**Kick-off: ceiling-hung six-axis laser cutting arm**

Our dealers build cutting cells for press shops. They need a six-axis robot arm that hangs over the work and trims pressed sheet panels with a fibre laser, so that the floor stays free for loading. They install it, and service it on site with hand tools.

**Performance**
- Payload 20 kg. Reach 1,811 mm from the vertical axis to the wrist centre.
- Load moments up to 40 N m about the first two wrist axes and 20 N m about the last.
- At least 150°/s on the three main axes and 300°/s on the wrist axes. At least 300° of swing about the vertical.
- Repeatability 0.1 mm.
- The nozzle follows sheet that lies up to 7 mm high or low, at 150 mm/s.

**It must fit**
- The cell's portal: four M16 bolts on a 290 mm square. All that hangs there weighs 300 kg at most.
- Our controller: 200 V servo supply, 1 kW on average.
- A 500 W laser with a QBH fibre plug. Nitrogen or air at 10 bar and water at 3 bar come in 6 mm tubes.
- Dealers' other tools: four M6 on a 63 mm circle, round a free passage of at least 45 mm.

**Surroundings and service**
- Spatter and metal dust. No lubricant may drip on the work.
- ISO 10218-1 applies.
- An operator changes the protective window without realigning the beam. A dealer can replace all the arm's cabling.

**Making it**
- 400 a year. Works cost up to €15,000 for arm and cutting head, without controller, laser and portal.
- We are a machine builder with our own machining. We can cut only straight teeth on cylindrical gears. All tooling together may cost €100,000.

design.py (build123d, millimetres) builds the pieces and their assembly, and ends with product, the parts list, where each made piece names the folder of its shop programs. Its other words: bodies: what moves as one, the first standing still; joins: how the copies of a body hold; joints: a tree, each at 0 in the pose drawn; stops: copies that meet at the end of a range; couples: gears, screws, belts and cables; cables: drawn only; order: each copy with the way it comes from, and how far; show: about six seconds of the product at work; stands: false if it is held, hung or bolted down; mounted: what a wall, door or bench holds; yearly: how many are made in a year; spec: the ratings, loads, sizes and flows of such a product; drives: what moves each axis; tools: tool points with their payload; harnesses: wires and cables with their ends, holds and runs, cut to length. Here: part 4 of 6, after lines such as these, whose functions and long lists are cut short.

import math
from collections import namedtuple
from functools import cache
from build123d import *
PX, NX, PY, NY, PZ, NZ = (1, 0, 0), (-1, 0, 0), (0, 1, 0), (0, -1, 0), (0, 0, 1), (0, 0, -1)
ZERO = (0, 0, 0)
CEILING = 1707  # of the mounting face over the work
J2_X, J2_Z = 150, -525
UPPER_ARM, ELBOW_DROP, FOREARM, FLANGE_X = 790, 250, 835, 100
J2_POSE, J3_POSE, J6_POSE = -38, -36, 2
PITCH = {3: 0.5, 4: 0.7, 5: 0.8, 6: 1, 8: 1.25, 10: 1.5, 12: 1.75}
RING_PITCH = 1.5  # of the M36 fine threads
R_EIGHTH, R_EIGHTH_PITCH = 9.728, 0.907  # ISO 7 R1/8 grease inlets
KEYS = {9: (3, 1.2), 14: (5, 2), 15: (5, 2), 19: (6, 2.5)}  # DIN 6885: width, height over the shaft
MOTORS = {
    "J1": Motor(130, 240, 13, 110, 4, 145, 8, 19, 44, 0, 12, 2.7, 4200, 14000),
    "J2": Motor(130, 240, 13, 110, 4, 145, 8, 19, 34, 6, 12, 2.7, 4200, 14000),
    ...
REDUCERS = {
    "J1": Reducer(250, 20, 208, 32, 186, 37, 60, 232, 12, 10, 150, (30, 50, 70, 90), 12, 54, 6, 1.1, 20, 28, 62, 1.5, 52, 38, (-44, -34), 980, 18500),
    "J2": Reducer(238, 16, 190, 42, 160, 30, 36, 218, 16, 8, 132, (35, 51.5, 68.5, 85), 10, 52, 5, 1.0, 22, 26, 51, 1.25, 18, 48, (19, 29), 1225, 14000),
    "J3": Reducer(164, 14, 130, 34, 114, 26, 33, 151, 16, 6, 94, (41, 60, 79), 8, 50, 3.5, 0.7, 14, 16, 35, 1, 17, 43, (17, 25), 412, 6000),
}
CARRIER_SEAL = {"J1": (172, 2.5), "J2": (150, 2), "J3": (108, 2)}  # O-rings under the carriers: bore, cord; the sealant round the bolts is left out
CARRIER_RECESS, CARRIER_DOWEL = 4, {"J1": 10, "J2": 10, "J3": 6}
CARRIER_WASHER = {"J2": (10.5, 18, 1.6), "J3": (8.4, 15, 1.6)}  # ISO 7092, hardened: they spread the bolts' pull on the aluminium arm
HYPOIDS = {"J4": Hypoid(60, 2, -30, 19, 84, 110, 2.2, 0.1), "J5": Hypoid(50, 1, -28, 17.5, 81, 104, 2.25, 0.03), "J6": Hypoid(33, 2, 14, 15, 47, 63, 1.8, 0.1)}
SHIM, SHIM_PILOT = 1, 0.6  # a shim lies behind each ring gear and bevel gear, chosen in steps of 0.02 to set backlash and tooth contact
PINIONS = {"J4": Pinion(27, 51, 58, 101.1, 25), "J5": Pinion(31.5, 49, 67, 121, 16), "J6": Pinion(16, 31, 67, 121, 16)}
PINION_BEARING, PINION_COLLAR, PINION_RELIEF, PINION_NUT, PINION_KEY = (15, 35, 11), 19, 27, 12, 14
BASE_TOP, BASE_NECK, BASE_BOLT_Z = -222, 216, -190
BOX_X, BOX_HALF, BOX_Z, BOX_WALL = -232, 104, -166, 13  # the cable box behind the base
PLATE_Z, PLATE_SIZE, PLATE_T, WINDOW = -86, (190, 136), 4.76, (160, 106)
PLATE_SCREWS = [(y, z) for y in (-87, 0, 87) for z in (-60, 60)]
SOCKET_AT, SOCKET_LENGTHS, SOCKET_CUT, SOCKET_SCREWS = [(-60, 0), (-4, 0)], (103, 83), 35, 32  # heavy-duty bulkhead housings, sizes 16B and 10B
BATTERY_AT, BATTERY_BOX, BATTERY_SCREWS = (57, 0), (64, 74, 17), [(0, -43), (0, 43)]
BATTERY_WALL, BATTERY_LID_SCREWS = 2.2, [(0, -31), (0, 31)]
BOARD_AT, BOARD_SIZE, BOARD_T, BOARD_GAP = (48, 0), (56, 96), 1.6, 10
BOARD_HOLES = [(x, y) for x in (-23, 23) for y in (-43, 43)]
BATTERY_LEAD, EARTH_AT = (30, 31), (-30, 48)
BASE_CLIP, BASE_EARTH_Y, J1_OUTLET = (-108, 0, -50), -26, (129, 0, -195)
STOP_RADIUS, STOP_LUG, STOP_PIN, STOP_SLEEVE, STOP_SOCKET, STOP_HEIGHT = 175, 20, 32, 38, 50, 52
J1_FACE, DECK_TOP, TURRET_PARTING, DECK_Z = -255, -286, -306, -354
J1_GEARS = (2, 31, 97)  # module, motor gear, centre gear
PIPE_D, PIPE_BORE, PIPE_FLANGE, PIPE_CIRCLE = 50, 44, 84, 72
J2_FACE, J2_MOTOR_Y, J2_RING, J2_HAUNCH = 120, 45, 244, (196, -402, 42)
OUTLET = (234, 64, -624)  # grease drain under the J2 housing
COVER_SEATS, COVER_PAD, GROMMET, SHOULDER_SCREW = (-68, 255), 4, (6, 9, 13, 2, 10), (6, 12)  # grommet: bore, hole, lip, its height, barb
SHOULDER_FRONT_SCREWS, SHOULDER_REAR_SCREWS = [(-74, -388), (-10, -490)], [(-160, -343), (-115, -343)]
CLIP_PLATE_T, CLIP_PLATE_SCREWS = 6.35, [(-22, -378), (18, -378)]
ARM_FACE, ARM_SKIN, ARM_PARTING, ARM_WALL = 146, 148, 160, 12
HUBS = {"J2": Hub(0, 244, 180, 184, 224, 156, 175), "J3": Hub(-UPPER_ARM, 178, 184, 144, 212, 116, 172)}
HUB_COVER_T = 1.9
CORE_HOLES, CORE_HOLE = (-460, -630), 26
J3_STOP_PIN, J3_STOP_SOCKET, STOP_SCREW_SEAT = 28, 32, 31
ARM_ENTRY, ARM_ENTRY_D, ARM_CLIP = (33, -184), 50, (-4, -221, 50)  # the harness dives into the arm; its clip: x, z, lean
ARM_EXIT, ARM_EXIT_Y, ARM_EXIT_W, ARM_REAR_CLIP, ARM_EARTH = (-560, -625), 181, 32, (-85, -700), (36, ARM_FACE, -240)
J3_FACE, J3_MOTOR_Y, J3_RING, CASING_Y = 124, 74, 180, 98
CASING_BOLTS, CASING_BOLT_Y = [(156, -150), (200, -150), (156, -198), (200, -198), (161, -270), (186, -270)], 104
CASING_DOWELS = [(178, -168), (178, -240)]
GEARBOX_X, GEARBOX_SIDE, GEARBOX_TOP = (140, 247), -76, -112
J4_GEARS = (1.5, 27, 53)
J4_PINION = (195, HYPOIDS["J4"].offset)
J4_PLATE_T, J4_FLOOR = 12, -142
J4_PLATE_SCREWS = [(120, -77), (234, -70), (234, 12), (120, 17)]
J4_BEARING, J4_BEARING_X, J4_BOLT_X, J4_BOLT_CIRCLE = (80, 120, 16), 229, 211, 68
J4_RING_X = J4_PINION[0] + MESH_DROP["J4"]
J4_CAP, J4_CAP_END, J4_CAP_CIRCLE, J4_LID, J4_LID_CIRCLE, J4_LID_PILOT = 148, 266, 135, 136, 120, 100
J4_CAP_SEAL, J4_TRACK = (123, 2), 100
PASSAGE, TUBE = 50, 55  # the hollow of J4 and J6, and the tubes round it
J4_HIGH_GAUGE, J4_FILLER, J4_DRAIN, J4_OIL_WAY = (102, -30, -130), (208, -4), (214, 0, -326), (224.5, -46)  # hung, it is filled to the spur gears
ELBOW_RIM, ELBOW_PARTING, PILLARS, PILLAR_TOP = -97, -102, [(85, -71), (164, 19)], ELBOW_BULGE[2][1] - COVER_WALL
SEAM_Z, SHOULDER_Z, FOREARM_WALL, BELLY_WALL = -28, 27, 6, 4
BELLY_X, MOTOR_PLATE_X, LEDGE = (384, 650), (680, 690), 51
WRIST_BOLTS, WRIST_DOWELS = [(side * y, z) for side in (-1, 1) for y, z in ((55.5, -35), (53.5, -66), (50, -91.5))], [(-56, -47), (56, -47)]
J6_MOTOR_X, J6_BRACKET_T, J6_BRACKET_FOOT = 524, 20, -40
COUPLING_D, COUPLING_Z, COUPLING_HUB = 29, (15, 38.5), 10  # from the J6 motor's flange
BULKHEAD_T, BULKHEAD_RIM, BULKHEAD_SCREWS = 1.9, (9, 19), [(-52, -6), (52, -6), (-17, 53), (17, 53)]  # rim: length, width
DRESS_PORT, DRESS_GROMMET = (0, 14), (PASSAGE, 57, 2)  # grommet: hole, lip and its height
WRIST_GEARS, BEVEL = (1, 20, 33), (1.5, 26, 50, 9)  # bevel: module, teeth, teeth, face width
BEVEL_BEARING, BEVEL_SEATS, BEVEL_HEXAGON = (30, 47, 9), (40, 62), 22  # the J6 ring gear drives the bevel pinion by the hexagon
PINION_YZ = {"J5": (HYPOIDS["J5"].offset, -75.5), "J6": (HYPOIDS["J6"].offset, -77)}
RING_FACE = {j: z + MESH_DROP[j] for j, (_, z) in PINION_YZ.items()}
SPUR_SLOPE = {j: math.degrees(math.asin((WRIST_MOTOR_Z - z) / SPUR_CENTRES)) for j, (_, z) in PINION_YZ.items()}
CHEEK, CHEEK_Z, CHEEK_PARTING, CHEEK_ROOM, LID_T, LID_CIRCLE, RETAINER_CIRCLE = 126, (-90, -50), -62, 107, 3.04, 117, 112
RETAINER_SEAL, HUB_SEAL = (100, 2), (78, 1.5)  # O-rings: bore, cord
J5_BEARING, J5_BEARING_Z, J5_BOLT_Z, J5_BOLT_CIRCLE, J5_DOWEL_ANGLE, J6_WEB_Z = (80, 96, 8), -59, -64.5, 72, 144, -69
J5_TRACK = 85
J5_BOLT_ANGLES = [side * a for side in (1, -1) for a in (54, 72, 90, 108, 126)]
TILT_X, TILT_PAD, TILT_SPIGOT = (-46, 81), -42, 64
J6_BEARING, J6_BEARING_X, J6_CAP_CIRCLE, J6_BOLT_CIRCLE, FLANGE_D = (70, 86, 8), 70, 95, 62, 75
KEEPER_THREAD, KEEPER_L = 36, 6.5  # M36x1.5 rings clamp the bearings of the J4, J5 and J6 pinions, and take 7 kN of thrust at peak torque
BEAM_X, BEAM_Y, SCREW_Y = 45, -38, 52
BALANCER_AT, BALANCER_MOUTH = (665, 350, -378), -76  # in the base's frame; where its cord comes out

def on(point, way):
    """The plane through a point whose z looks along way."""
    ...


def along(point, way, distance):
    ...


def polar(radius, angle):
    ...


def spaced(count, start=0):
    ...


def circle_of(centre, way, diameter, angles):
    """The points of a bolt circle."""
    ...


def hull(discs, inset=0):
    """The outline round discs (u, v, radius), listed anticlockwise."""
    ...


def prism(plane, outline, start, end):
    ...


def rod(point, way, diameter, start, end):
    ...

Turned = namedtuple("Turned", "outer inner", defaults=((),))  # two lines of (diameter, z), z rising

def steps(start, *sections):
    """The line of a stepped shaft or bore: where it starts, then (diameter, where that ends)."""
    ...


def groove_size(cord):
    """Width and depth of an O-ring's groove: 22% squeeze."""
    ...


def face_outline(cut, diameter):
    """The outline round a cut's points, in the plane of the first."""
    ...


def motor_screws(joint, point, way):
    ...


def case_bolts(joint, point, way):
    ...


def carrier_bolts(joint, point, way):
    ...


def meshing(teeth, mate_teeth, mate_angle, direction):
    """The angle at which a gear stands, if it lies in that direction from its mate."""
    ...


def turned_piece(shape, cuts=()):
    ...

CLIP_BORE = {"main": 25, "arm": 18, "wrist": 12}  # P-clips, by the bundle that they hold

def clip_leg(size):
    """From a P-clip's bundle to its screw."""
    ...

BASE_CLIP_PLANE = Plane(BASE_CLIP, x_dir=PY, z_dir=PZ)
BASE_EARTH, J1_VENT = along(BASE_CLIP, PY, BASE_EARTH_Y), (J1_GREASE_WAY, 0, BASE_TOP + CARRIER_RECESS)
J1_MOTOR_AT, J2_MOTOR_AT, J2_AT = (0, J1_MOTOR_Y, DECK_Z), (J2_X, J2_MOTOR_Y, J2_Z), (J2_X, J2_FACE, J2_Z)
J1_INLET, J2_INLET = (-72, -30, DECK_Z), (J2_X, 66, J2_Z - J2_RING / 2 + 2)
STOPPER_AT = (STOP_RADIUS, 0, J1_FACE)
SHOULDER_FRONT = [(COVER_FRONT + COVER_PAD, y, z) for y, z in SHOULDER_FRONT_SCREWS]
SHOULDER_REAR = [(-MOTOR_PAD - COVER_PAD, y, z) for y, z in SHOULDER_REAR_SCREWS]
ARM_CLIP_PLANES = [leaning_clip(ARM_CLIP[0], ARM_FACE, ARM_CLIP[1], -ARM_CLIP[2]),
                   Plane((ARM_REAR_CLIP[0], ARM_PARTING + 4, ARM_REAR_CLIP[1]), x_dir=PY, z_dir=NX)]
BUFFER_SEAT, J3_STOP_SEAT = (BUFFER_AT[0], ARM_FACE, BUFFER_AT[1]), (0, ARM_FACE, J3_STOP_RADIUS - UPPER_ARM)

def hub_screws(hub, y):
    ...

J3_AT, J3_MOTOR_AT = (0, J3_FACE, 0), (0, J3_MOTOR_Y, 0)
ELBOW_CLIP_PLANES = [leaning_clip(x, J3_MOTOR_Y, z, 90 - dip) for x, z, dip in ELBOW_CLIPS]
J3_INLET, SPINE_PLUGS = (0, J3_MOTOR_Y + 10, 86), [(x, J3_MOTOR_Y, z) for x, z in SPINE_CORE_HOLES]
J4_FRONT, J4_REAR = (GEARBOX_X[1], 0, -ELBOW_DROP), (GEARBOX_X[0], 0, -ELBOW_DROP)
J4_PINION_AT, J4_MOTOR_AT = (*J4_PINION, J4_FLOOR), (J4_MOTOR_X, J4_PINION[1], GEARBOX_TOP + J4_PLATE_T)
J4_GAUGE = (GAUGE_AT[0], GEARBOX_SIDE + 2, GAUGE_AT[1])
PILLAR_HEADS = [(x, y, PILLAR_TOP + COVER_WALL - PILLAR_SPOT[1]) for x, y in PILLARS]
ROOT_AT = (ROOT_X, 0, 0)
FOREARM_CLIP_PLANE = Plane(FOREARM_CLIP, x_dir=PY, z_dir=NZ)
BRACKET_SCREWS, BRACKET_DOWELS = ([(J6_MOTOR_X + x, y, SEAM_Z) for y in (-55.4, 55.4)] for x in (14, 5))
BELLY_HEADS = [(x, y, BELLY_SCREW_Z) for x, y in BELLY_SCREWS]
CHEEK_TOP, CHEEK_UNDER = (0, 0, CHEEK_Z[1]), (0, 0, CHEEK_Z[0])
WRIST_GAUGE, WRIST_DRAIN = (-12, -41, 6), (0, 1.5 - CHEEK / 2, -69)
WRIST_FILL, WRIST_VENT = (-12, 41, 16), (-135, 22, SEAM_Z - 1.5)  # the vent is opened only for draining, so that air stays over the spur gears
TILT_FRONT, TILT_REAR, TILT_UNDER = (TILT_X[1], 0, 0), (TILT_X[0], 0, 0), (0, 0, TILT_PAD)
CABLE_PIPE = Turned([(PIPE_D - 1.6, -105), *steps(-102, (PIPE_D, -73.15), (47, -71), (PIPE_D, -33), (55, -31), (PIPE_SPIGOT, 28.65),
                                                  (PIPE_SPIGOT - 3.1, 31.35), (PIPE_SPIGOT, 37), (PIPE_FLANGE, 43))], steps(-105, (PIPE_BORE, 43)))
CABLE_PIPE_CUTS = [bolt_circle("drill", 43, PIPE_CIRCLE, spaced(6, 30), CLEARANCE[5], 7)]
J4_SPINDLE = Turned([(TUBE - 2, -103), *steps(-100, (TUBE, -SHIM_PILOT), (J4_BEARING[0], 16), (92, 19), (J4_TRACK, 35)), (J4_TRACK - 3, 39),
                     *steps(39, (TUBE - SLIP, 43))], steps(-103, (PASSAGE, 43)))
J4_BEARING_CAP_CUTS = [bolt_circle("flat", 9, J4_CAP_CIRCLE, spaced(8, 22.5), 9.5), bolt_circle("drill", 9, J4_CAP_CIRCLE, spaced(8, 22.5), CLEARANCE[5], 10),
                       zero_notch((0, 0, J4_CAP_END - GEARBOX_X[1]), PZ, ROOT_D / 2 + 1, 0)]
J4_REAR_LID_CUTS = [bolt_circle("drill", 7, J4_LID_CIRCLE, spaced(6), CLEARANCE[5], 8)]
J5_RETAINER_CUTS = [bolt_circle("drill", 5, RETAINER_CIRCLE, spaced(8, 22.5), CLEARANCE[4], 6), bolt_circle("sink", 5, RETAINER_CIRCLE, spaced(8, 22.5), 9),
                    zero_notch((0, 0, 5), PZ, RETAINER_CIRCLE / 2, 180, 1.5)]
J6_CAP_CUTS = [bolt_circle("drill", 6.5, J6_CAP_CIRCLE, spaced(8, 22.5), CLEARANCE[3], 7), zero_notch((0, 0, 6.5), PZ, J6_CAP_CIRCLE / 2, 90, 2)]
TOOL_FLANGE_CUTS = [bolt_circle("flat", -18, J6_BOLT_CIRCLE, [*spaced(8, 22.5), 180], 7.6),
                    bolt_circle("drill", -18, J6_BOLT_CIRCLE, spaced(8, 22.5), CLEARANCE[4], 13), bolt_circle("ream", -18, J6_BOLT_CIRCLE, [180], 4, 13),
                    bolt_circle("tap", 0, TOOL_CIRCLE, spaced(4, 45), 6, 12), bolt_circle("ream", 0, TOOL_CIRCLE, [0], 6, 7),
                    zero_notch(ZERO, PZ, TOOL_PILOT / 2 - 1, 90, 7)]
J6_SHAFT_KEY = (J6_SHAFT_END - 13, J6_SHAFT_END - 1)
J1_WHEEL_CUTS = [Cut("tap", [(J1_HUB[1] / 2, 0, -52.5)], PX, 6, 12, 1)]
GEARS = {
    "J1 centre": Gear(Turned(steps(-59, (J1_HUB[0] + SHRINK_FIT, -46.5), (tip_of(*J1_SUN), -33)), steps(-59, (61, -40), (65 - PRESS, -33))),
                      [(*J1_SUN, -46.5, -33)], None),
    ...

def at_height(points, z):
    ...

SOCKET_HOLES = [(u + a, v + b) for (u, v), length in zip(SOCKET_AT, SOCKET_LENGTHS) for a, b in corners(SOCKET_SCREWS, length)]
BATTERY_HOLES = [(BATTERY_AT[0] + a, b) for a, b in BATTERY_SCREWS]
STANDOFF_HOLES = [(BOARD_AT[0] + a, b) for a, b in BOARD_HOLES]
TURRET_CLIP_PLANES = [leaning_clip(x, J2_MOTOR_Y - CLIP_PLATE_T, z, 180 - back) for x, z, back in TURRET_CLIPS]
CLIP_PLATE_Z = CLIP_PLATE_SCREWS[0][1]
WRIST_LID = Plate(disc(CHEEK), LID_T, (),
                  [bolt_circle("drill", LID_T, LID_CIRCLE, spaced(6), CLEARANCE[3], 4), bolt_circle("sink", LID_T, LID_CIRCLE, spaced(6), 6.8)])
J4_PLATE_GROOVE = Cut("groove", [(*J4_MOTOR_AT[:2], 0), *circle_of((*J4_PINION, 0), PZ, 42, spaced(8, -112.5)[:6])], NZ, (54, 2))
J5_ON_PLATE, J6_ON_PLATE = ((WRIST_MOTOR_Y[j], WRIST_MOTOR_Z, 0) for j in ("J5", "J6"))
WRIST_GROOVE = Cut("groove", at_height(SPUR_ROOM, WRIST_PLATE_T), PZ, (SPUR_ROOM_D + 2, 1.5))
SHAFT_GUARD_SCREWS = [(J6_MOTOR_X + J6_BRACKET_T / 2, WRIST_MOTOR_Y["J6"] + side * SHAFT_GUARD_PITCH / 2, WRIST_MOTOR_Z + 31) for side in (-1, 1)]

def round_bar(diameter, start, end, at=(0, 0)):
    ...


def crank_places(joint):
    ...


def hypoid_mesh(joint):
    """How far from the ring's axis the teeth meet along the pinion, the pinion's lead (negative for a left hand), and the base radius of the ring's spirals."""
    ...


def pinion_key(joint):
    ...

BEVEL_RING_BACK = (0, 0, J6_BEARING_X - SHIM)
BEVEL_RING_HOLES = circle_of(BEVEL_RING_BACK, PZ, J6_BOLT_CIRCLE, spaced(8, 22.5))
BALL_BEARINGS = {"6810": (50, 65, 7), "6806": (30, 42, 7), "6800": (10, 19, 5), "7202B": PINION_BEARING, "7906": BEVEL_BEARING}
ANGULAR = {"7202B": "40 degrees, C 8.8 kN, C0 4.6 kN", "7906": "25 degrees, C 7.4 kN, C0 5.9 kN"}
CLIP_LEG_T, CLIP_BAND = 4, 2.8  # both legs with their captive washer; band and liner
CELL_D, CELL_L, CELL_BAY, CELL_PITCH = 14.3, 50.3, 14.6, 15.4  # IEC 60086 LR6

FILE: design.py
def make_balancer_housing():
    with BuildPart() as housing:
        add(prism(Plane.XZ, hull([(0, -58, 18), (0, 0, 52), (0, 62, 16), (-0.1, 0, 52)]), -19, 19))
        fillet(housing.edges().filter_by(Plane.XZ), 8)
        add([rod((0, 0, 0), NY, 80, 15, 20), rod((0, 0, 64), PY, 12, -20, 20)], mode=Mode.SUBTRACT)
    return housing.part


def make_balancer_drum():
    return turned_piece(Turned([*steps(0, (80, 5)), (62, 8), (24, 8), (22, 12)]))


def make_balancer_hook():
    with BuildPart() as hook:
        add([round_bar(14, -10, 0), round_bar(5, -20, 0), round_bar(34, -34, -18)])
    return hook.part


# ================================================================ the links' frames, in the pose
BASE = Pos(0, 0, CEILING) * Rot(0, 0, -90)
ARM = BASE * Pos(J2_X, 0, J2_Z) * Rot(0, -J2_POSE, 0)
ELBOW = ARM * Pos(0, 0, -UPPER_ARM) * Rot(0, J3_POSE, 0)
FORE = ELBOW * Pos(0, 0, -ELBOW_DROP)
WRIST = FORE * Pos(FOREARM, 0, 0)
TOOL = WRIST * Pos(FLANGE_X, 0, 0) * Rot(J6_POSE, 0, 0)


def at(frame, point, way=PZ, angle=0):
    return frame * Location(on(point, way)) * Rot(0, 0, angle)


def up(frame, z):
    return frame * Pos(0, 0, z)


def world(frame, point=ZERO):
    return [round(c, 4) for c in (frame * Pos(*point)).position]


def heading(frame, way=PZ):
    return [round(c, 7) for c in ((frame * Pos(*way)).position - frame.position).normalized()]


REDUCER_FRAMES = {"J1": at(BASE, (0, 0, J1_FACE)), "J2": at(BASE, J2_AT, PY), "J3": at(ELBOW, J3_AT, PY)}
CARRIER_TURN = {"J1": 0, "J2": -J2_POSE, "J3": -J3_POSE}  # of each carrier in its case
CARRIER_FRAMES = {j: frame * Rot(0, 0, CARRIER_TURN[j]) for j, frame in REDUCER_FRAMES.items()}
CRANK_TURN = {j: -r.pins * CARRIER_TURN[j] for j, r in REDUCERS.items()}
SUN_TURN = {j: CARRIER_TURN[j] + meshing(r.sun, r.planet, CRANK_TURN[j], 180) for j, r in REDUCERS.items()}
BEVEL_TURN, HYPOID_RATIO = -J6_POSE * BEVEL[2] / BEVEL[1], {j: h.teeth / h.starts for j, h in HYPOIDS.items()}
PINION_TURN = {"J5": -90, "J6": -90 + BEVEL_TURN * HYPOID_RATIO["J6"]}
WRIST_MOTOR_TURN = {j: meshing(*WRIST_GEARS[1:], -turn, SPUR_SLOPE[j]) for j, turn in PINION_TURN.items()}
Seat = namedtuple("Seat", "body link point way sockets turn")
MOTOR_SEATS = {
    "J1": Seat("turret", BASE, J1_MOTOR_AT, PZ, PY, meshing(*J1_GEARS[1:], SUN_TURN["J1"], -90)),
    "J2": Seat("turret", BASE, J2_MOTOR_AT, PY, PZ, SUN_TURN["J2"]),
    "J3": Seat("elbow", ELBOW, J3_MOTOR_AT, PY, NZ, SUN_TURN["J3"]),
    "J4": Seat("elbow", ELBOW, J4_MOTOR_AT, NZ, NX, -meshing(*J4_GEARS[1:], 0, 180)),
    "J5": Seat("forearm", FORE, (MOTOR_PLATE_X[0], *J5_ON_PLATE[:2]), PX, PZ, WRIST_MOTOR_TURN["J5"]),
    "J6": Seat("forearm", FORE, (J6_MOTOR_X, *J6_ON_PLATE[:2]), PX, NY, WRIST_MOTOR_TURN["J6"]),
}
MOTOR_FRAMES = {j: s.link * Location(Plane(s.point, x_dir=s.sockets, z_dir=s.way)) for j, s in MOTOR_SEATS.items()}
ROTOR_FRAMES = {j: at(s.link, s.point, s.way, s.turn) for j, s in MOTOR_SEATS.items()}
PINION_FRAMES = {"J4": at(FORE, (*J4_PINION, PINIONS["J4"].rear)),
                 **{j: at(WRIST, (-PINIONS[j].rear, *place), NX, PINION_TURN[j]) for j, place in PINION_YZ.items()}}
PANEL = at(BASE, (BOX_X, 0, PLATE_Z), NX)
BOARD = at(PANEL, (*BOARD_AT, -BOARD_GAP), NZ)
J4_AXIS, J6_AXIS, FLANGE, BEAM = at(FORE, ZERO, PX), at(WRIST, ZERO, PX), at(TOOL, ZERO, PX), TOOL * Pos(BEAM_X, BEAM_Y, 0)
BALANCER = BASE * Pos(*BALANCER_AT)
CLIPS = {"base": ("main", "base", BASE * Location(BASE_CLIP_PLANE)),
         "turret": ("main", "turret", BASE * Location(TURRET_CLIP_PLANES[0])), "shoulder": ("arm", "turret", BASE * Location(TURRET_CLIP_PLANES[1])),
         "arm": ("arm", "upper arm", ARM * Location(ARM_CLIP_PLANES[0])), "arm rear": ("arm", "upper arm", ARM * Location(ARM_CLIP_PLANES[1])),
         "elbow": ("arm", "elbow", ELBOW * Location(ELBOW_CLIP_PLANES[0])), "gearbox": ("wrist", "elbow", ELBOW * Location(ELBOW_CLIP_PLANES[1])),
         "forearm": ("wrist", "forearm", FORE * Location(FOREARM_CLIP_PLANE))}

# ================================================================ the parts list, built up in the order of assembly
YELLOW, GREY = "#e0bd0c paint", "#26272a paint"
IRON, CAST_ALU, ALU, GEAR_STEEL, SHEET = "cast iron", "aluminium A356", "aluminium 6061-T6", "case-hardening steel 16MnCr5", "mild steel S235"
PIECES, COPIES, JOINS = {}, {}, []


def made(material, finish, **more):
    return {"material": material, "finish": finish, **more}


def bought(name, material, finish, grams, *threads, **more):
    return {"bought": name, "material": material, "finish": finish, "grams": grams, **({"threads": list(threads)} if threads else {}), **more}


def thread(d, point, way, length, male=False, pitch=None):
    return {"male": male, "d": d, "pitch": pitch or PITCH[d], "from": [round(c, 3) for c in point], "to": [round(c, 3) for c in along(point, way, length)]}


def part(name, entry, body, *places):
    """Enters copies of a piece, and gives their names."""
    PIECES[name] = entry if "bought" in entry else {"folder": name.lower().replace(" ", "_"), **entry}
    before = len(COPIES.setdefault(name, []))
    COPIES[name] += [(body, place) for place in places]
    return [f"{name}-{before + k + 1}" for k in range(len(places))]


def placed(name, shape):
    return [place * shape for _, place in COPIES[name]]


def joined(copies, host, how="press"):
    # Lip seals (0.3 oversize) and m6 dowels grip by their own tolerance, and are drawn at their nominal size
    JOINS.extend([copy, host, how] for copy in copies)
    return copies


def put(copies, frame=None, way=PZ, travel=40):
    return {"put": copies, "from": heading(frame, way), "travel": travel} if frame else {"put": copies}


def moves(frame, *legs):
    """A way out in several legs, each a direction and a length."""
    return [[round(c * length, 4) for c in heading(frame, way)] for way, length in legs]


def group(name, steps, frame, way, travel):
    return [{"group": name, "steps": steps}, put([f"@{name}"], frame, way, travel)]


def screws(standard, d, length, body, frame, points, way, clear=2, locked=False, bright=False):
    name = {"ISO4762": "Cap screw", "ISO7380": "Button screw", "ISO10642": "Countersunk screw", "ISO4026": "Set screw"}[standard]
    copies = part(f"{name} M{d}x{length}" + ", thread lock" * locked,
                  {"bought": f"{standard} M{d}x{length}", "finish": "steel" if bright else "blackened steel"}, body, *(at(frame, p, way) for p in points))
    return put(copies, frame, way, length + clear)


def o_ring(bore, cord, body, frame, point, way):
    entry = {"bought": f"ORING {bore}x{cord}", "material": "rubber NBR"}
    return put(part(f"O-ring {bore}x{cord}", entry, body, at(frame, along(point, way, -groove_size(cord)[1] / 2), way)), frame, way, 15)


def laid_o_ring(groove, body, frame):
    cord = groove.d[1]
    bore = round(face_outline(groove, sum(groove.d)).length / math.pi - cord)
    entry = bought(f"nitrile O-ring of {bore} mm bore and {cord} mm cord", "rubber NBR", "black rubber", 1)
    place = at(frame, along(groove.points[0], groove.way, -groove_size(cord)[1] / 2), groove.way)
    return put(part(f"O-ring {bore}x{cord}", entry, body, place), frame, groove.way, 15)


def seal_bolts(standard, d, length, body, frame, points, way, locked=False):
    """Screws whose holes lead into oil, grease or water, each on a bonded sealing washer."""
    bore, outside = {4: (4.5, 7), 5: (5.7, 9), 6: (6.7, 10), 8: (8.7, 13)}[d]
    entry = bought(f"bonded sealing washer {bore} x {outside} x 1", "steel", "zinc steel", round((outside**2 - bore**2) / 190, 2))
    washers = part(f"Sealing washer M{d}", entry, body, *(at(frame, p, way) for p in points))
    return [put(washers, frame, way, 22), screws(standard, d, length, body, frame, [along(p, way, 1) for p in points], way, locked=locked)]


def cable_bush(hole, body, host, place):
    entry = bought(f"open cable bush for a {hole} mm hole", "rubber", "black rubber", 5)
    return put(joined(part(f"Cable bush {hole}", entry, body, place), host), place, PZ, 20)


def core_plugs(body, host, frame, points):
    entry = bought(f"rubber blanking plug {CORE_HOLE} mm", "rubber", "black rubber", 7)
    return put(joined(part("Core plug", entry, body, *(at(frame, p, NY) for p in points)), host), frame, NY)


def lip_seal(shaft, outside, width, body, host, place, way=NZ):
    entry = bought(f"rotary shaft seal {shaft} x {outside} x {width}, nbr", "rubber NBR", "black rubber", round((outside**2 - shaft**2) * width / 600))
    return put(joined(part(f"Lip seal {shaft}x{outside}", entry, body, place), host), place, way, 30)


def ball_bearing(number, inner, outer, place, way=PZ, travel=70):
    """inner, outer: the body of each ring, and the copy that it is pressed on or into; None if it slides into place."""
    entry, rings, (bore, outside, width) = {"bought": f"BEARING {number}"}, [], BALL_BEARINGS[number]
    for ring, share, (body, host) in (("inner", 0.25, inner), ("outer", 0.75, outer)):
        if number in ANGULAR:
            grams = round(share * (outside**2 - bore**2) * width / 240, 1)
            entry = bought(f"angular contact ball bearing {number}, {bore} x {outside} x {width}, {ANGULAR[number]}", "bearing steel", "ground steel", grams)
        copies = part(f"Bearing {number} {ring} ring", entry, body, place)
        rings += joined(copies, host) if host else copies
    return put(rings, place, way, travel)


def crossed_roller(joint, size, kilonewtons, grams, inner, outer, place, travel):
    """inner, outer: the body of each ring. Both slide into place, and are clamped endwise."""
    entry, rings = bought("crossed roller bearing {} x {} x {}, {} kN".format(*size, kilonewtons), "bearing steel", "ground steel", grams / 2), []
    for ring, body in (("inner", inner), ("outer", outer)):
        rings += part(f"{joint} bearing {ring} ring", entry, body, place)
    return put(rings, place, NZ, travel)


def ring_grams(bore, outside, thickness):
    return round((outside**2 - bore**2) * thickness / 162, 1)


def washer(bore, outside, thickness, body, place):
    entry = bought(f"large washer {bore} x {outside} x {thickness}", "steel", "blackened steel", ring_grams(bore, outside, thickness))
    return put(part(f"Washer {bore}x{outside}", entry, body, place), place)


def shim(bore, outside, body, place, way, travel=40):
    entry = bought(f"shim ring {bore} x {outside} x {SHIM}, from a set in steps of 0.02", "spring steel", "steel", ring_grams(bore, outside, SHIM))
    return put(part(f"Shim {bore}x{outside}", entry, body, place), place, way, travel)


def circlip(shaft, groove, outside, thickness, body, host, place, way):
    entry = bought(f"shaft circlip DIN 471 {shaft} x {thickness}", "spring steel", "blackened steel", round(shaft**2 / 250), flexible=True)
    return put(joined(part(f"Circlip {shaft}", entry, body, place), host, "snap"), place, way, 45)


def dowels(d, length, body, host, frame, points, way):
    copies = part(f"Dowel {d}x{length}", {"bought": f"ISO2338 {d}x{length}"}, body, *(at(frame, p, way) for p in points))
    return put(joined(copies, host), frame, way, length + 5)


def grease_plugs(body, frame, points, way):
    entry = bought("taper screw plug DIN906 R1/8, steel, hexagon socket 5", SHEET, "blackened steel", 3.6, thread(R_EIGHTH, ZERO, NZ, 8, True, R_EIGHTH_PITCH))
    return put(part("Grease plug", entry, body, *(at(frame, p, way) for p in points)), frame, way, 15)


def oil_gauge(d, pitch, across, body, place):
    entry = bought(f"oil level sight glass M{d}x{pitch}", "PC", "#5a3410 plastic", d / 2, thread(d, ZERO, NZ, d / 2, True, pitch))
    return put(part(f"Oil gauge M{d}", entry, body, place), place, PZ, 15)


def standoffs(d, across, length, body, frame, points, way):
    entry = bought(f"hexagon standoff M{d} x {length}, male and female", "steel", "zinc steel",
                   round(across**2 * length / 150), thread(d, ZERO, NZ, d + 2, True), thread(d, (0, 0, length), NZ, 2.4 * d))
    return put(part(f"Standoff M{d}x{length}", entry, body, *(at(frame, p, way) for p in points)), frame, way, length + 12)


CLIP_COPIES = {}


def earth_screw(body, frame, point, way):
    entry = bought("toothed lock washer DIN 6798 for M5", "spring steel", "zinc steel", 0.3)
    return [put(part("Earth washer M5", entry, body, at(frame, point, way)), frame, way, 20),
            screws("ISO4762", 5, 10, body, frame, [along(point, way, 1.5)], way)]


def carrier_screws(joint, length):
    """They hold the upper arm to a reducer; the seal bolt between them lets the spent grease out."""
    floor, (bore, outside, t), d = (0, HUBS[joint].floor, HUBS[joint].z), CARRIER_WASHER[joint], REDUCERS[joint].out_screw
    entry = bought(f"hardened washer {bore} x {outside} x {t}, 300 HV", "steel", "blackened steel", ring_grams(bore, outside, t))
    washers = part(f"Hard washer M{d}", entry, "upper arm", *(at(ARM, p, PY) for p in carrier_bolts(joint, floor, PY)))
    return [put(washers, ARM, PY, 60), screws("ISO4762", d, length, "upper arm", ARM, carrier_bolts(joint, along(floor, PY, t), PY), PY, locked=True),
            *seal_bolts("ISO4762", 8, 10, "upper arm", ARM, [floor], PY)]


def p_clip(where):
    size, body, place = CLIPS[where]
    entry = bought(f"cushioned cable clip for {CLIP_BORE[size]} mm, with captive washer for M6", "zinc steel", "zinc steel", 16)
    CLIP_COPIES[where], = part(f"Cable clip {size}", entry, body, place)
    return [put([CLIP_COPIES[where]], place, PZ, 20), screws("ISO4762", 6, 10, body, place, [(clip_leg(size), 0, CLIP_LEG_T)], PZ, locked=True)]


def reducer(joint, case_body, carrier_body):
    r, frame, turn = REDUCERS[joint], CARRIER_FRAMES[joint], CRANK_TURN[joint]
    name = f"two-stage cycloidal reducer with main bearings, {r.od} mm, {r.rated} N m, ratio {1 + r.pins * r.planet / r.sun:.1f}"
    entry = lambda share, finish, *threads: bought(name, "alloy steel", finish, round(share * r.grams), *threads)
    holes = [thread(r.out_screw, p, NZ, 1.9 * r.out_screw) for p in carrier_bolts(joint, (0, 0, r.out), PZ)]
    holes += [thread(5, p, NZ, 13) for p in circle_of((0, 0, r.out), PZ, PIPE_CIRCLE, spaced(6, 30)) if joint == "J1"]
    copies = part(f"{joint} reducer case", entry(0.35, "blackened steel"), case_body, REDUCER_FRAMES[joint])
    copies += part(f"{joint} reducer carrier", entry(0.43, "blackened steel", *holes), carrier_body, frame)
    for k, p in enumerate(crank_places(joint)):
        copies += part(f"{joint} reducer crank gear", entry(0.02, "ground steel"), f"{joint} crank {k + 1}", at(frame, (*p, 0), PZ, turn))
    for k, side in enumerate("AB"):
        copies += part(f"{joint} cycloid disc {side}", entry(0.08, "ground steel"), f"{joint} disc {side}", frame * Pos(*polar(r.throw, turn + 180 * k)))
    pin = CARRIER_DOWEL[joint]
    return [put(copies), dowels(pin, 2 * pin, carrier_body, f"{joint} reducer carrier-1", frame, [(-r.post_at, 0, r.out - pin)], PZ)]


def motor(joint):
    m, body, frame = MOTORS[joint], MOTOR_SEATS[joint].body, MOTOR_FRAMES[joint]
    name = f"{joint} AC servo motor {m.kw} kW, {m.torque} N m, {m.rpm} rpm, IP67, with {m.torque} N m spring brake and absolute encoder"
    entry = lambda share, finish, *threads: bought(name, "steel", finish, round(share * m.grams), *threads)
    end = thread(m.tap, (0, 0, m.reach), NZ, 2.8 * m.tap) if m.tap else thread(10, (0, 0, m.reach), PZ, 15.5, True)
    copies = part(f"{joint} motor stator", entry(0.56, "black paint"), body, frame)
    copies += part(f"{joint} motor rotor", entry(0.24, "ground steel", end), f"{joint} rotor", ROTOR_FRAMES[joint])
    copies += part(f"{joint} motor brake", entry(0.16, "black paint"), body, frame)
    copies += part(f"{joint} motor encoder", entry(0.04, "#b3171b plastic"), body, frame)
    return put(copies)


def mounted_motor(joint, on_shaft, length, cord, travel):
    """A motor with what its shaft carries, on its O-ring and four screws."""
    m, body, frame = MOTORS[joint], MOTOR_SEATS[joint].body, MOTOR_FRAMES[joint]
    return [*([o_ring(m.pilot, cord, body, frame, ZERO, NZ)] if cord else []), *group(f"{joint} motor", [motor(joint), *on_shaft], frame, NZ, travel),
            screws("ISO4762", m.screw, length, body, frame, motor_screws(joint, (0, 0, -m.flange), NZ), NZ, m.length)]


def wrist_motor_gear(joint, frame):
    body = f"{joint} rotor"
    return [put(part("Wrist motor gear", made(GEAR_STEEL, "steel"), body, frame), frame),
            washer(3.2, 12, 1, body, up(frame, 25.5)), screws("ISO4762", 3, 8, body, frame, [(0, 0, 26.5)], PZ, locked=True)]


def key(shaft, start, end, body, host, frame):
    width = KEYS[shaft][0]
    entry = bought(f"parallel key DIN 6885 A {width} x {width} x {end - start}", "steel C45", "steel", round(width**2 * (end - start) / 130, 1))
    return put(joined(part(f"Key for shaft {shaft}", entry, body, up(frame, start)), host), frame, PX, 6)


def hypoid_set(joint, grams, *threads):
    return bought(f"{joint} hypoid gears, {HYPOIDS[joint].starts} and {HYPOIDS[joint].teeth} teeth, lapped pair", GEAR_STEEL, "ground steel", grams, *threads)


def pinion_cartridge(joint, label):
    """A hypoid pinion with its two bearings, back to back, screwed into mesh; the spacer is faced to suit the sleeve, which sets their preload."""
    p, frame, body, housing, (shaft, _, width) = PINIONS[joint], PINION_FRAMES[joint], f"{joint} pinion", MOTOR_SEATS[joint].body, PINION_BEARING
    entry = hypoid_set(joint, round(1.5 * (p.rear + p.seat - p.tip)), thread(PINION_NUT, (0, 0, p.seat - 0.5), PZ, 7.5, True))
    pinion, between = part(f"{joint} hypoid pinion", entry, body, frame), up(frame, p.front + width - p.rear)
    cartridge = [put(pinion), ball_bearing("7202B", (body, None), (housing, None), up(between, -width), PZ, 90),
                 put(part(f"{label} spacer", made("steel C45", "steel"), body, between), frame, PZ, 90),
                 put(part(f"{label} sleeve", made("steel C45", "steel"), housing, between), frame, PZ, 90),
                 ball_bearing("7202B", (body, None), (housing, None), up(frame, -width)), key(shaft, *pinion_key(joint), body, pinion[0], frame)]
    path = moves(frame, (PZ, p.heel - p.tip), (PZ, 110))
    return [{"group": body, "steps": cartridge}, {"put": [f"@{body}"], "path": path, "lead": round(hypoid_mesh(joint)[1], 4), "at": world(frame)}]


def keeper(joint):
    """It goes in with thread lock, and is screwed down until it clamps both outer rings and their sleeve, whatever their widths."""
    entry = made("steel C45", "steel", threads=[thread(KEEPER_THREAD, ZERO, PZ, KEEPER_L, True, RING_PITCH)])
    return put(part("Wrist keeper", entry, MOTOR_SEATS[joint].body, PINION_FRAMES[joint]), PINION_FRAMES[joint])


def spur_wheel(joint, label):
    frame, body = PINION_FRAMES[joint], f"{joint} pinion"
    return [put(part(f"{label} spur wheel", made(GEAR_STEEL, "steel"), body, frame), frame),
            put(part(f"Thin nut M{PINION_NUT}, thread lock", {"bought": f"ISO4035 M{PINION_NUT}"}, body, up(frame, PINIONS[joint].seat)), frame)]

def shoulder_steps():
    """Base, J1, turret, J2 and upper arm."""
    j1, j2, centre = REDUCER_FRAMES["J1"], REDUCER_FRAMES["J2"], ("J1 centre gear", "J1 centre gear-1")
    pipe = [put(part("Cable pipe", made("steel C45", "blackened steel"), "base", j1)),
            {"put": part("O-ring 56x2", {"bought": "ORING 56x2", "material": "rubber NBR"}, "base", up(j1, 30)), "in_place": "opened"}]
    sun = at(j1, ZERO, PZ, SUN_TURN["J1"])
    cluster = [put(part("J1 centre wheel", made(GEAR_STEEL, "steel"), centre[0], sun)),
               put(joined(part("J1 centre gear", made(GEAR_STEEL, "steel"), centre[0], sun), "J1 centre wheel-1"), j1),  # shrunk in
               screws("ISO4026", 6, 10, centre[0], sun, J1_WHEEL_CUTS[0].points, PX, locked=True),
               # Both bearings are pressed in on the bench, by their outer rings; the cluster then slides onto the pipe.
               ball_bearing("6810", ("base", None), centre, up(j1, -40)),
               ball_bearing("6810", ("base", None), (centre[0], "J1 centre wheel-1"), up(j1, -71), NZ)]
    drive = [
        *reducer("J1", "turret", "base"),
        *group("cable pipe", pipe, j1, PZ, 160),
        screws("ISO4762", 5, 16, "base", j1, CABLE_PIPE_CUTS[0].points, PZ),
        *group("J1 centre gear", cluster, j1, NZ, 80),
        circlip(50, 47, 56, 2, "base", "Cable pipe-1", up(j1, -73), NZ)]
    stopper = at(BASE, STOPPER_AT)
    turret = [
        put(part("Turret", made(IRON, YELLOW), "turret", BASE)),
        o_ring(REDUCERS["J1"].pilot, 2.5, "turret", j1, ZERO, PZ), *group("J1 reducer", drive, j1, PZ, 130),
        screws("ISO4762", 10, 35, "turret", j1, case_bolts("J1", (0, 0, REDUCERS["J1"].flange), PZ), PZ),
        lip_seal(PIPE_D, 72, 8, "turret", "Turret-1", up(BASE, DECK_Z + 1)),
        *(cable_bush(PIPE_BORE, "base", "Cable pipe-1", at(j1, (0, 0, z), way)) for (_, z), way in zip(CABLE_PIPE.inner, (NZ, PZ))),
        put(part("J1 stopper", made("steel C45", "blackened steel"), "turret", stopper), stopper, PZ, 60),
        put(joined(part("J1 buffer sleeve", bought("rubber sleeve 31 x 38 x 38", "rubber", "black rubber", 16), "turret", up(stopper, STOP_HEIGHT - 38)),
                   "J1 stopper-1"), stopper, PZ, 50),
        screws("ISO4762", 12, 120, "turret", stopper, [(0, 0, STOP_HEIGHT)], PZ, locked=True),
        grease_plugs("turret", BASE, [J1_INLET, J2_INLET], NZ), *seal_bolts("ISO4762", 8, 10, "turret", BASE, [OUTLET], NZ),
        put(part("Clip plate", made(SHEET, "zinc steel"), "turret", at(BASE, (0, J2_MOTOR_Y, CLIP_PLATE_Z), NY)), BASE, NY),
        screws("ISO4762", 6, 14, "turret", BASE, [(x, J2_MOTOR_Y - CLIP_PLATE_T, z) for x, z in CLIP_PLATE_SCREWS], NY, locked=True)]
    arm = [
        put(part("Upper arm", made(CAST_ALU, YELLOW), "upper arm", ARM)),
        *(o_ring(*CARRIER_SEAL[j], "upper arm", ARM, (0, ARM_FACE + CARRIER_RECESS, hub.z), NY) for j, hub in HUBS.items()),
        put(part("J2 stopper", made("steel C45", "blackened steel"), "upper arm", at(ARM, BUFFER_SEAT, NY)), ARM, NY, 50),
        put(joined(part("J2 buffer sleeve", bought("rubber sleeve 39 x 50 x 50", "rubber", "black rubber", 42), "upper arm", at(ARM, BUFFER_SEAT, NY)),
                   "J2 stopper-1"), ARM, NY, 60),
        put(part("J3 stopper", made("steel C45", "blackened steel"), "upper arm", at(ARM, J3_STOP_SEAT, NY)), ARM, NY),
        put(joined(part("J3 buffer sleeve", bought("urethane rubber sleeve 27 x 34 x 44", "rubber", "#e0bd0c plastic", 17), "upper arm",
                        at(ARM, J3_STOP_SEAT, NY)), "J3 stopper-1"), ARM, NY, 60),
        *(screws("ISO4762", 12, length, "upper arm", ARM, [along(p, NY, STOP_SCREW_SEAT)], NY, locked=True)
          for p, length in ((BUFFER_SEAT, 90), (J3_STOP_SEAT, 80))),
        cable_bush(ARM_ENTRY_D, "upper arm", "Upper arm-1", at(ARM, (ARM_ENTRY[0], ARM_SKIN, ARM_ENTRY[1]), NY)),
        put(joined(part("Edge trim", bought("rubber edge trim, 230 mm", "rubber", "black rubber", 9), "upper arm", ARM), "Upper arm-1"), ARM, NX),
        core_plugs("upper arm", "Upper arm-1", ARM, [(0, ARM_SKIN + 2, z) for z in CORE_HOLES]),
        {"put": joined(part("Arm strap", bought("hook and loop strap, 28 mm wide", "fabric", "black fabric", 25), "upper arm", ARM), "Upper arm-1", "tie"),
         "in_place": "tied"}]
    return [
        put(part("Base", made(IRON, GREY), "base", BASE)), *seal_bolts("ISO4762", 8, 10, "base", BASE, [J1_OUTLET], PX),
        o_ring(6, 1.5, "base", BASE, J1_VENT, NZ),
        o_ring(*CARRIER_SEAL["J1"], "base", BASE, (0, 0, BASE_TOP + CARRIER_RECESS), NZ), *group("turret", turret, BASE, NZ, 100),
        screws("ISO4762", 12, 45, "base", BASE, carrier_bolts("J1", (0, 0, BASE_BOLT_Z), PZ), PZ, locked=True),
        o_ring(REDUCERS["J2"].pilot, 2.5, "turret", j2, ZERO, PZ), *group("J2 reducer", reducer("J2", "turret", "upper arm"), j2, PZ, 70),
        screws("ISO4762", 8, 30, "turret", j2, case_bolts("J2", (0, 0, REDUCERS["J2"].flange), PZ), PZ),
        *group("upper arm", arm, ARM, PY, 90), *carrier_screws("J2", 45),
        *mounted_motor("J2", input_gear_steps("J2", 80), 25, 2.5, 130)]


def input_gear_steps(joint, length):
    frame, body = ROTOR_FRAMES[joint], f"{joint} rotor"
    return [put(part(f"{joint} input gear", made(GEAR_STEEL, "steel"), body, frame), frame),
            screws("ISO4762", 6, length, body, frame, [(0, 0, GEARS[f"{joint} input"].rims[0][3])], PZ, locked=True)]


def elbow_steps():
    """J3, the elbow housing and the J4 gearbox with the forearm's casting."""
    j3, spindle, cap, lid = REDUCER_FRAMES["J3"], up(J4_AXIS, J4_BEARING_X), at(ELBOW, J4_FRONT, PX), at(ELBOW, J4_REAR, NX)
    housing = [
        put(part("Elbow housing", made(CAST_ALU, YELLOW), "elbow", ELBOW)),
        o_ring(REDUCERS["J3"].pilot, 2.5, "elbow", j3, ZERO, PZ), *group("J3 reducer", reducer("J3", "elbow", "upper arm"), j3, PZ, 60),
        screws("ISO4762", 6, 25, "elbow", j3, case_bolts("J3", (0, 0, REDUCERS["J3"].flange), PZ), PZ),
        grease_plugs("elbow", ELBOW, [J3_INLET], PZ), core_plugs("elbow", "Elbow housing-1", ELBOW, SPINE_PLUGS),
        dowels(8, 20, "elbow", "Elbow housing-1", ELBOW, [(x, J3_MOTOR_Y + 11, z) for x, z in CASING_DOWELS], NY)]
    output = [
        put(part("J4 spindle", made("alloy steel 42CrMo4", "steel"), "forearm", spindle)),
        crossed_roller("J4", J4_BEARING, 42.1, 700, "forearm", "elbow", spindle, 130),
        dowels(6, 12, "forearm", "J4 spindle-1", spindle, [(J4_BOLT_CIRCLE / 2, 0, 33)], PZ), shim(J4_BEARING[0], 92, "forearm", up(spindle, -SHIM), NZ, 120),
        put(part("J4 ring gear", hypoid_set("J4", 950), "forearm", at(J4_AXIS, (0, 0, J4_RING_X), PZ, -90)), spindle, NZ, 120)]
    front = [put(part("J4 bearing cap", made(ALU, YELLOW), "elbow", cap)), lip_seal(J4_TRACK, 120, 12, "elbow", "J4 bearing cap-1", at(cap, (0, 0, 18), NZ))]
    rear = [put(part("J4 rear lid", made(ALU, YELLOW), "elbow", lid)), lip_seal(TUBE, 72, 8, "elbow", "J4 rear lid-1", at(lid, (0, 0, 11), NZ))]
    forearm = [put(part("Forearm", made(CAST_ALU, YELLOW), "forearm", FORE)), o_ring(85, 2, "forearm", FORE, ROOT_AT, NX),
               o_ring(TUBE, 1.5, "forearm", FORE, ROOT_AT, NX)]
    plate = up(ELBOW, GEARBOX_TOP)
    top = [put(part("J4 motor plate", made(ALU, YELLOW), "elbow", plate)), laid_o_ring(J4_PLATE_GROOVE, "elbow", plate)]
    gearbox = [
        put(part("J4 gearbox", made(CAST_ALU, YELLOW), "elbow", ELBOW)),
        *group("J4 spindle", output, FORE, PX, 140), o_ring(*J4_CAP_SEAL, "elbow", cap, ZERO, PZ),
        *group("J4 bearing cap", front, FORE, PX, 50), screws("ISO4762", 5, 20, "elbow", cap, J4_BEARING_CAP_CUTS[0].points, PZ),
        *group("forearm", forearm, FORE, PX, 40),
        screws("ISO4762", 6, 70, "forearm", J4_AXIS, circle_of((0, 0, J4_BOLT_X), PZ, J4_BOLT_CIRCLE, spaced(12, 15)), NZ, locked=True),
        o_ring(J4_LID_PILOT, 2, "elbow", lid, ZERO, PZ), *group("J4 rear lid", rear, FORE, NX, 40),
        screws("ISO4762", 5, 16, "elbow", lid, J4_REAR_LID_CUTS[0].points, PZ),
        cable_bush(PASSAGE, "forearm", "J4 spindle-1", at(spindle, (0, 0, J4_SPINDLE.outer[0][1]), NZ)),
        *pinion_cartridge("J4", "J4"), keeper("J4"), *spur_wheel("J4", "J4"),
        *group("J4 motor plate", top, plate, PZ, 40), screws("ISO4762", 6, 25, "elbow", plate, at_height(J4_PLATE_SCREWS, J4_PLATE_T), PZ),
        oil_gauge(16, 1.5, 21, "elbow", at(ELBOW, J4_GAUGE, NY)), oil_gauge(10, 1, 14, "elbow", at(ELBOW, J4_HIGH_GAUGE, NX)),
        *seal_bolts("ISO4762", 8, 10, "elbow", ELBOW, [J4_DRAIN], NZ), *seal_bolts("ISO7380", 8, 10, "elbow", plate, [(*J4_FILLER, J4_PLATE_T)], PZ)]
    rotor = ROTOR_FRAMES["J4"]
    j4_gear = [put(part("J4 motor gear", made(GEAR_STEEL, "steel"), "J4 rotor", rotor), rotor),
               washer(5.5, 18, 2, "J4 rotor", up(rotor, 37)), screws("ISO4762", 5, 12, "J4 rotor", rotor, [(0, 0, 39)], PZ, locked=True)]
    return [
        *group("elbow housing", housing, ELBOW, NY, 60), *carrier_screws("J3", 35),
        *mounted_motor("J3", input_gear_steps("J3", 50), 25, 2.5, 100),
        *group("J4 gearbox", gearbox, ELBOW, NY, 40), screws("ISO4762", 10, 50, "elbow", ELBOW, [(x, CASING_BOLT_Y, z) for x, z in CASING_BOLTS], PY),
        *mounted_motor("J4", j4_gear, 14, 1.5, 60)]


def harness_steps():
    """The harness lies in the open links; its clips are closed round it and its earth wires screwed down before motors cover them."""
    rotor = ROTOR_FRAMES["J1"]
    pinion = [  # its bearing is pressed on at the bench, so that the motor's own bearings take no force
        put(part("J1 motor gear", made(GEAR_STEEL, "steel"), "J1 rotor", rotor)),
        ball_bearing("6806", ("J1 rotor", "J1 motor gear-1"), ("turret", None), up(rotor, 47)),
        circlip(30, 28.6, 33.6, 1.5, "J1 rotor", "J1 motor gear-1", up(rotor, 54), PZ)]
    j1_gear = [*group("J1 motor gear", pinion, rotor, PZ, 70), washer(10.5, 25, 4, "J1 rotor", up(rotor, 45)),
               put(part("Nut M10, thread lock", {"bought": "ISO4032 M10"}, "J1 rotor", up(rotor, 49)), rotor)]
    return [*(step for where in CLIPS for step in p_clip(where)), *earth_screw("base", BASE, BASE_EARTH, PZ), *earth_screw("upper arm", ARM, ARM_EARTH, NY),
            *mounted_motor("J1", j1_gear, 25, 2.5, 80)]


def wrist_steps():
    """The wrist unit, built on the bench, with both of its motors."""
    cap, hub, lid, plate = at(WRIST, TILT_FRONT, PX), at(WRIST, CHEEK_TOP), at(WRIST, CHEEK_UNDER, NZ), up(J4_AXIS, MOTOR_PLATE_X[0])
    bevels = "straight bevel gear pair, module {}, {} and {} teeth, lapped".format(*BEVEL)
    ring_holes = [thread(4, p, NZ, 13) for p in BEVEL_RING_HOLES]
    shaft, inner = at(WRIST, ZERO, NZ, BEVEL_TURN), ("J6 bevel shaft", None)
    flange = [
        put(part("Tool flange", made("alloy steel 42CrMo4", "blackened steel"), "flange", FLANGE)),
        dowels(4, 22, "flange", "Tool flange-1", FLANGE, [(-J6_BOLT_CIRCLE / 2, 0, -40.5)], PZ),
        crossed_roller("J6", J6_BEARING, 11.4, 100, "flange", "tilting body", up(J6_AXIS, J6_BEARING_X), 140),
        shim(J6_BEARING[0], FLANGE_D, "flange", at(J6_AXIS, BEVEL_RING_BACK), NZ, 140),
        put(part("J6 bevel ring gear", bought(bevels, GEAR_STEEL, "ground steel", 510, *ring_holes), "flange", up(FLANGE, -FLANGE_X)), FLANGE, NZ, 140),
        *seal_bolts("ISO4762", 4, 25, "flange", FLANGE, TOOL_FLANGE_CUTS[1].points, PZ, locked=True)]
    nose = [put(part("J6 cap", made(ALU, "black anodised"), "tilting body", cap)),
            lip_seal(FLANGE_D, 85, 4, "tilting body", "J6 cap-1", at(cap, (0, 0, 6), NZ))]
    tilting = [
        put(part("Tilting body", made(CAST_ALU, YELLOW), "tilting body", WRIST)),
        *group("flange", flange, WRIST, PX, 150), o_ring(J6_BEARING[1], 1.5, "tilting body", cap, ZERO, PZ),
        *group("J6 cap", nose, WRIST, PX, 40), screws("ISO4762", 3, 12, "tilting body", cap, J6_CAP_CUTS[0].points, PZ),
        lip_seal(TUBE, 68, 8, "tilting body", "Tilting body-1", up(J6_AXIS, TILT_X[0] + 0.5)),
        oil_gauge(10, 1, 14, "tilting body", at(WRIST, WRIST_GAUGE, NY)), *seal_bolts("ISO7380", 6, 8, "tilting body", WRIST, [WRIST_FILL], PY)]
    pivot = [
        put(part("J5 hub", made("alloy steel 42CrMo4", "blackened steel"), "tilting body", hub)), o_ring(*HUB_SEAL, "tilting body", WRIST, TILT_UNDER, PZ),
        crossed_roller("J5", J5_BEARING, 12.6, 110, "tilting body", "forearm", up(WRIST, J5_BEARING_Z), 30),
        dowels(4, 30, "tilting body", "J5 hub-1", hub, circle_of((0, 0, -14), PZ, J5_BOLT_CIRCLE, [J5_DOWEL_ANGLE]), PZ),
        ball_bearing("7906", inner, ("tilting body", "J5 hub-1"), up(hub, 1)),
        put(part("Bevel spacer", made("steel C45", "steel"), inner[0], up(hub, -3)), hub, NZ),
        ball_bearing("7906", inner, ("tilting body", "J5 hub-1"), up(hub, -12), NZ), shim(BEVEL_BEARING[0], 35, inner[0], up(WRIST, -BEVEL_SEATS[0]), PZ),
        put(part("J6 bevel pinion", bought(bevels, GEAR_STEEL, "ground steel", 220, thread(6, (0, 0, -J6_WEB_Z - 0.4), NZ, 15)), inner[0], shaft),
            WRIST, PZ, 50)]
    retainer = [put(part("J5 retainer", made(ALU, YELLOW), "forearm", hub)), lip_seal(J5_TRACK, 95, 4, "forearm", "J5 retainer-1", at(hub, (0, 0, 7), NZ))]
    j6 = ROTOR_FRAMES["J6"]
    motors = [
        put(part("Wrist motor plate", made(ALU, YELLOW), "forearm", plate)), laid_o_ring(WRIST_GROOVE, "forearm", plate),
        dowels(4, 22, "forearm", "Wrist motor plate-1", plate, at_height(WRIST_DOWELS, -6), PZ),
        ball_bearing("6800", ("J6 rotor", None), ("forearm", "Wrist motor plate-1"), plate * Pos(*J6_ON_PLATE[:2], 5)),
        lip_seal(10, 16, 4, "forearm", "Wrist motor plate-1", plate * Pos(*J6_ON_PLATE)),
        put(part("J6 drive shaft", made("alloy steel 42CrMo4", "steel"), "J6 rotor", j6), j6, PZ, 150),  # plain end first, so that no key seat meets the lip
        key(9, *J6_SHAFT_KEY, "J6 rotor", "J6 drive shaft-1", j6), *wrist_motor_gear("J6", up(j6, MOTOR_PLATE_X[0] - J6_MOTOR_X)),
        *mounted_motor("J5", wrist_motor_gear("J5", ROTOR_FRAMES["J5"]), 12, 1.5, 50)]
    wrist = [
        put(part("Wrist housing", made(CAST_ALU, YELLOW), "forearm", WRIST)),
        *group("J5 hub", pivot, WRIST, PZ, 50), o_ring(*RETAINER_SEAL, "forearm", hub, ZERO, PZ),
        *group("J5 retainer", retainer, WRIST, PZ, 40), screws("ISO10642", 4, 12, "forearm", hub, J5_RETAINER_CUTS[0].points, PZ),
        *group("tilting body", tilting, WRIST, PZ, 40),
        shim(J5_BEARING[0], 85, "tilting body", up(WRIST, J5_BEARING_Z - SHIM), NZ),
        put(part("J5 hub shim", made("spring steel", "steel"), "tilting body", up(WRIST, J5_BEARING_Z - SHIM)), WRIST, NZ),
        put(part("J5 ring gear", hypoid_set("J5", 230), "tilting body", up(WRIST, RING_FACE["J5"])), WRIST, NZ),
        screws("ISO4762", 4, 30, "tilting body", WRIST, circle_of((0, 0, J5_BOLT_Z), NZ, J5_BOLT_CIRCLE, J5_BOLT_ANGLES), NZ, locked=True),
        shim(BEVEL_BEARING[0], 35, inner[0], up(shaft, BEVEL_SEATS[1]), PZ),
        put(part("J6 ring gear", hypoid_set("J6", 120), inner[0], at(shaft, (0, 0, -RING_FACE["J6"]), NZ)), WRIST, NZ),
        washer(6.6, 30, 4, inner[0], up(shaft, -J6_WEB_Z)), screws("ISO4762", 6, 16, inner[0], shaft, [(0, 0, 4 - J6_WEB_Z)], PZ, locked=True),
        *(step for j in PINION_YZ for step in pinion_cartridge(j, "Wrist")),
        *(keeper(j) for j in PINION_YZ), *(step for j in PINION_YZ for step in spur_wheel(j, "Wrist")),
        o_ring(CHEEK_ROOM + 1, 1.5, "forearm", lid, ZERO, PZ), put(part("Wrist lid", made("aluminium 5052-H32", YELLOW), "forearm", lid), lid),
        screws("ISO10642", 3, 8, "forearm", lid, WRIST_LID.cuts[0].points, PZ),
        *seal_bolts("ISO7380", 8, 10, "forearm", WRIST, [WRIST_VENT], PZ), *seal_bolts("ISO7380", 6, 8, "forearm", WRIST, [WRIST_DRAIN], NY)]
    entry = bought(f"disc coupling {COUPLING_D} mm with clamp hubs for 9 and 10 mm shafts, 4 N m, no backlash", "aluminium", "aluminium", 38)
    coupling = part("J6 coupling", entry, "J6 rotor", j6)
    for host in ("J6 motor rotor-1", "J6 drive shaft-1"):
        joined(coupling, host, "clamp")
    bracket = [put(part("J6 motor bracket", made(ALU, "aluminium"), "forearm", up(J4_AXIS, J6_MOTOR_X))),
               dowels(3, 12, "forearm", "J6 motor bracket-1", FORE, at_height(BRACKET_DOWELS, SEAM_Z - 6), PZ),
               *mounted_motor("J6", [put(coupling, j6)], 16, 0, 60),
               put(part("Shaft guard", made(SHEET, "black paint"), "forearm", up(FORE, SHAFT_GUARD_SCREWS[0][2])), FORE),
               screws("ISO7380", 4, 8, "forearm", FORE, [along(p, PZ, BULKHEAD_T) for p in SHAFT_GUARD_SCREWS], PZ, locked=True)]
    bolts = screws("ISO4762", 5, 50, "forearm", FORE, [(BELLY_X[1], y, z) for y, z in WRIST_BOLTS], NX, locked=True)["put"]
    return [
        *group("J6 motor bracket", bracket, FORE, NZ, 110),
        screws("ISO4762", 4, 20, "forearm", FORE, at_height(BRACKET_SCREWS, J6_BRACKET_FOOT), NZ, locked=True),
        *group("wrist motor plate", motors, FORE, PX, 200), *group("wrist", wrist, FORE, PX, 70),
        {"put": bolts, "path": moves(FORE, (NX, 52), (NZ, 90))}]


def cover_steps():
    """The connector plate with its sockets, board and cells, and all covers."""
    box = PANEL * Pos(*BATTERY_AT, PLATE_T)
    cells = [at(box, ((k - 1.5) * CELL_PITCH, (-1) ** k * CELL_L / 2, BATTERY_WALL + CELL_D / 2), PY if k % 2 else NY) for k in range(4)]
    holder, lid = "battery box for 4 AA cells in series, 6 V, with contact springs, brass inserts and leads", up(box, BATTERY_BOX[2])
    inserts = [thread(3, p, NZ, 8) for p in at_height(BATTERY_LID_SCREWS, BATTERY_BOX[2])]
    sockets = [PANEL * Pos(*p, PLATE_T) for p in SOCKET_AT]
    panel = [
        put(part("Connector plate", made(SHEET, "zinc steel"), "base", PANEL)),
        put(part("Power socket", bought("heavy-duty bulkhead socket 16B, 40 crimp contacts, 500 V 16 A, leading earth contact", "aluminium", "grey paint", 240),
                 "base", sockets[0]), PANEL),
        put(part("Signal socket", bought("heavy-duty bulkhead socket 10B, 42 crimp contacts, coded", "aluminium", "grey paint", 170), "base", sockets[1]),
            PANEL),
        screws("ISO4762", 4, 8, "base", PANEL, at_height(SOCKET_HOLES, PLATE_T + 4), PZ),
        put(part("Earth washer", bought("toothed lock washer DIN 6798 for M4", "spring steel", "zinc steel", 0.2), "base", at(PANEL, (*EARTH_AT, 0), NZ)),
            PANEL, NZ),
        screws("ISO4762", 4, 6, "base", PANEL, [(*EARTH_AT, -1.3)], NZ),
        put(part("Battery box", bought(holder, "ABS", "black plastic", 35, *inserts), "base", box), PANEL),
        screws("ISO4762", 4, 8, "base", PANEL, at_height(BATTERY_HOLES, PLATE_T + 4), PZ),
        standoffs(3, 5.5, BOARD_GAP, "base", PANEL, at_height(STANDOFF_HOLES, 0), NZ),
        put(part("Encoder board", made("FR4", "green"), "base", BOARD), BOARD), screws("ISO4762", 3, 8, "base", BOARD, at_height(BOARD_HOLES, BOARD_T), PZ)]
    steps = [*group("connector plate", panel, PANEL, PZ, 60), screws("ISO4762", 5, 12, "base", PANEL, at_height(PLATE_SCREWS, PLATE_T), PZ)]
    for name, hub in zip(("Shoulder", "Elbow"), HUBS.values()):
        steps += [put(part(f"{name} hub cover", made(SHEET, YELLOW), "upper arm", at(ARM, (0, hub.top, hub.z), PY)), ARM, PY),
                  screws("ISO7380", 4, 10, "upper arm", ARM, hub_screws(hub, hub.top + HUB_COVER_T), PY)]
    wall, blind = up(J4_AXIS, MOTOR_PLATE_X[0]), bought(f"blind silicone grommet for a {PASSAGE} mm hole in a 2 mm wall", "silicone", "black rubber", 9)
    bulkhead = [put(part("Forearm bulkhead", made(SHEET, "black paint"), "forearm", wall)),
                put(joined(part("Blind grommet", blind, "forearm", wall * Pos(*DRESS_PORT, BULKHEAD_T)), "Forearm bulkhead-1", "snap"), wall, PZ, 15)]
    steps += [{"group": "bulkhead", "steps": bulkhead}, {"put": ["@bulkhead"], "path": moves(FORE, (PX, 60), (PZ, 120))},
              screws("ISO7380", 4, 10, "forearm", wall, at_height(BULKHEAD_SCREWS, BULKHEAD_T), PZ, 45)]
    grommet = bought(f"push-in rubber grommet, {GROMMET[0]} mm bore, for a {GROMMET[1]} mm hole in a {COVER_PAD} mm wall", "rubber", "black rubber", 0.6)
    grommets = part("Cover grommet", grommet, "turret", *(at(BASE, p, NX) for p in SHOULDER_REAR))
    hood = [put(part("Shoulder cover", made(CAST_ALU, YELLOW), "turret", BASE)), put(joined(grommets, "Shoulder cover-1", "snap"), BASE, NX, 15)]
    pin = bought("shoulder screw {} x {}, M5, ISO 7379, 12.9".format(*SHOULDER_SCREW), "alloy steel 12.9", "blackened steel", 6.4,
                 thread(5, (0, 0, -2.4), NZ, 7.1, True))
    return steps + [
        put(part("Motor cover", made(CAST_ALU, YELLOW), "forearm", FORE), FORE, NZ, 90), screws("ISO4762", 4, 16, "forearm", FORE, BELLY_HEADS, NZ),
        standoffs(8, 13, PILLAR_TOP - J4_MOTOR_AT[2], "elbow", ELBOW, at_height(PILLARS, J4_MOTOR_AT[2]), PZ),
        put(part("Elbow cover", made(CAST_ALU, YELLOW), "elbow", ELBOW), ELBOW, PZ, 200),
        *(washer(8.4, 20, 2, "elbow", at(ELBOW, p)) for p in PILLAR_HEADS), screws("ISO4762", 8, 20, "elbow", ELBOW, [along(p, PZ, 2) for p in PILLAR_HEADS], PZ),
        *group("shoulder cover", hood, BASE, NY, 300), screws("ISO7380", 5, 16, "turret", BASE, SHOULDER_FRONT, PX),
        put(part("Shoulder screw", pin, "turret", *(at(BASE, (COVER_SEATS[0], y, z), NX) for y, z in SHOULDER_REAR_SCREWS)), BASE, NX, 25),
        put(part("Cell", {"bought": "CELL AA"}, "base", *cells), box),
        put(part("Battery lid", bought("lid of the battery box", "ABS", "black plastic", 11), "base", lid), box),
        screws("ISO7380", 3, 8, "base", lid, at_height(BATTERY_LID_SCREWS, BATTERY_WALL), PZ)]
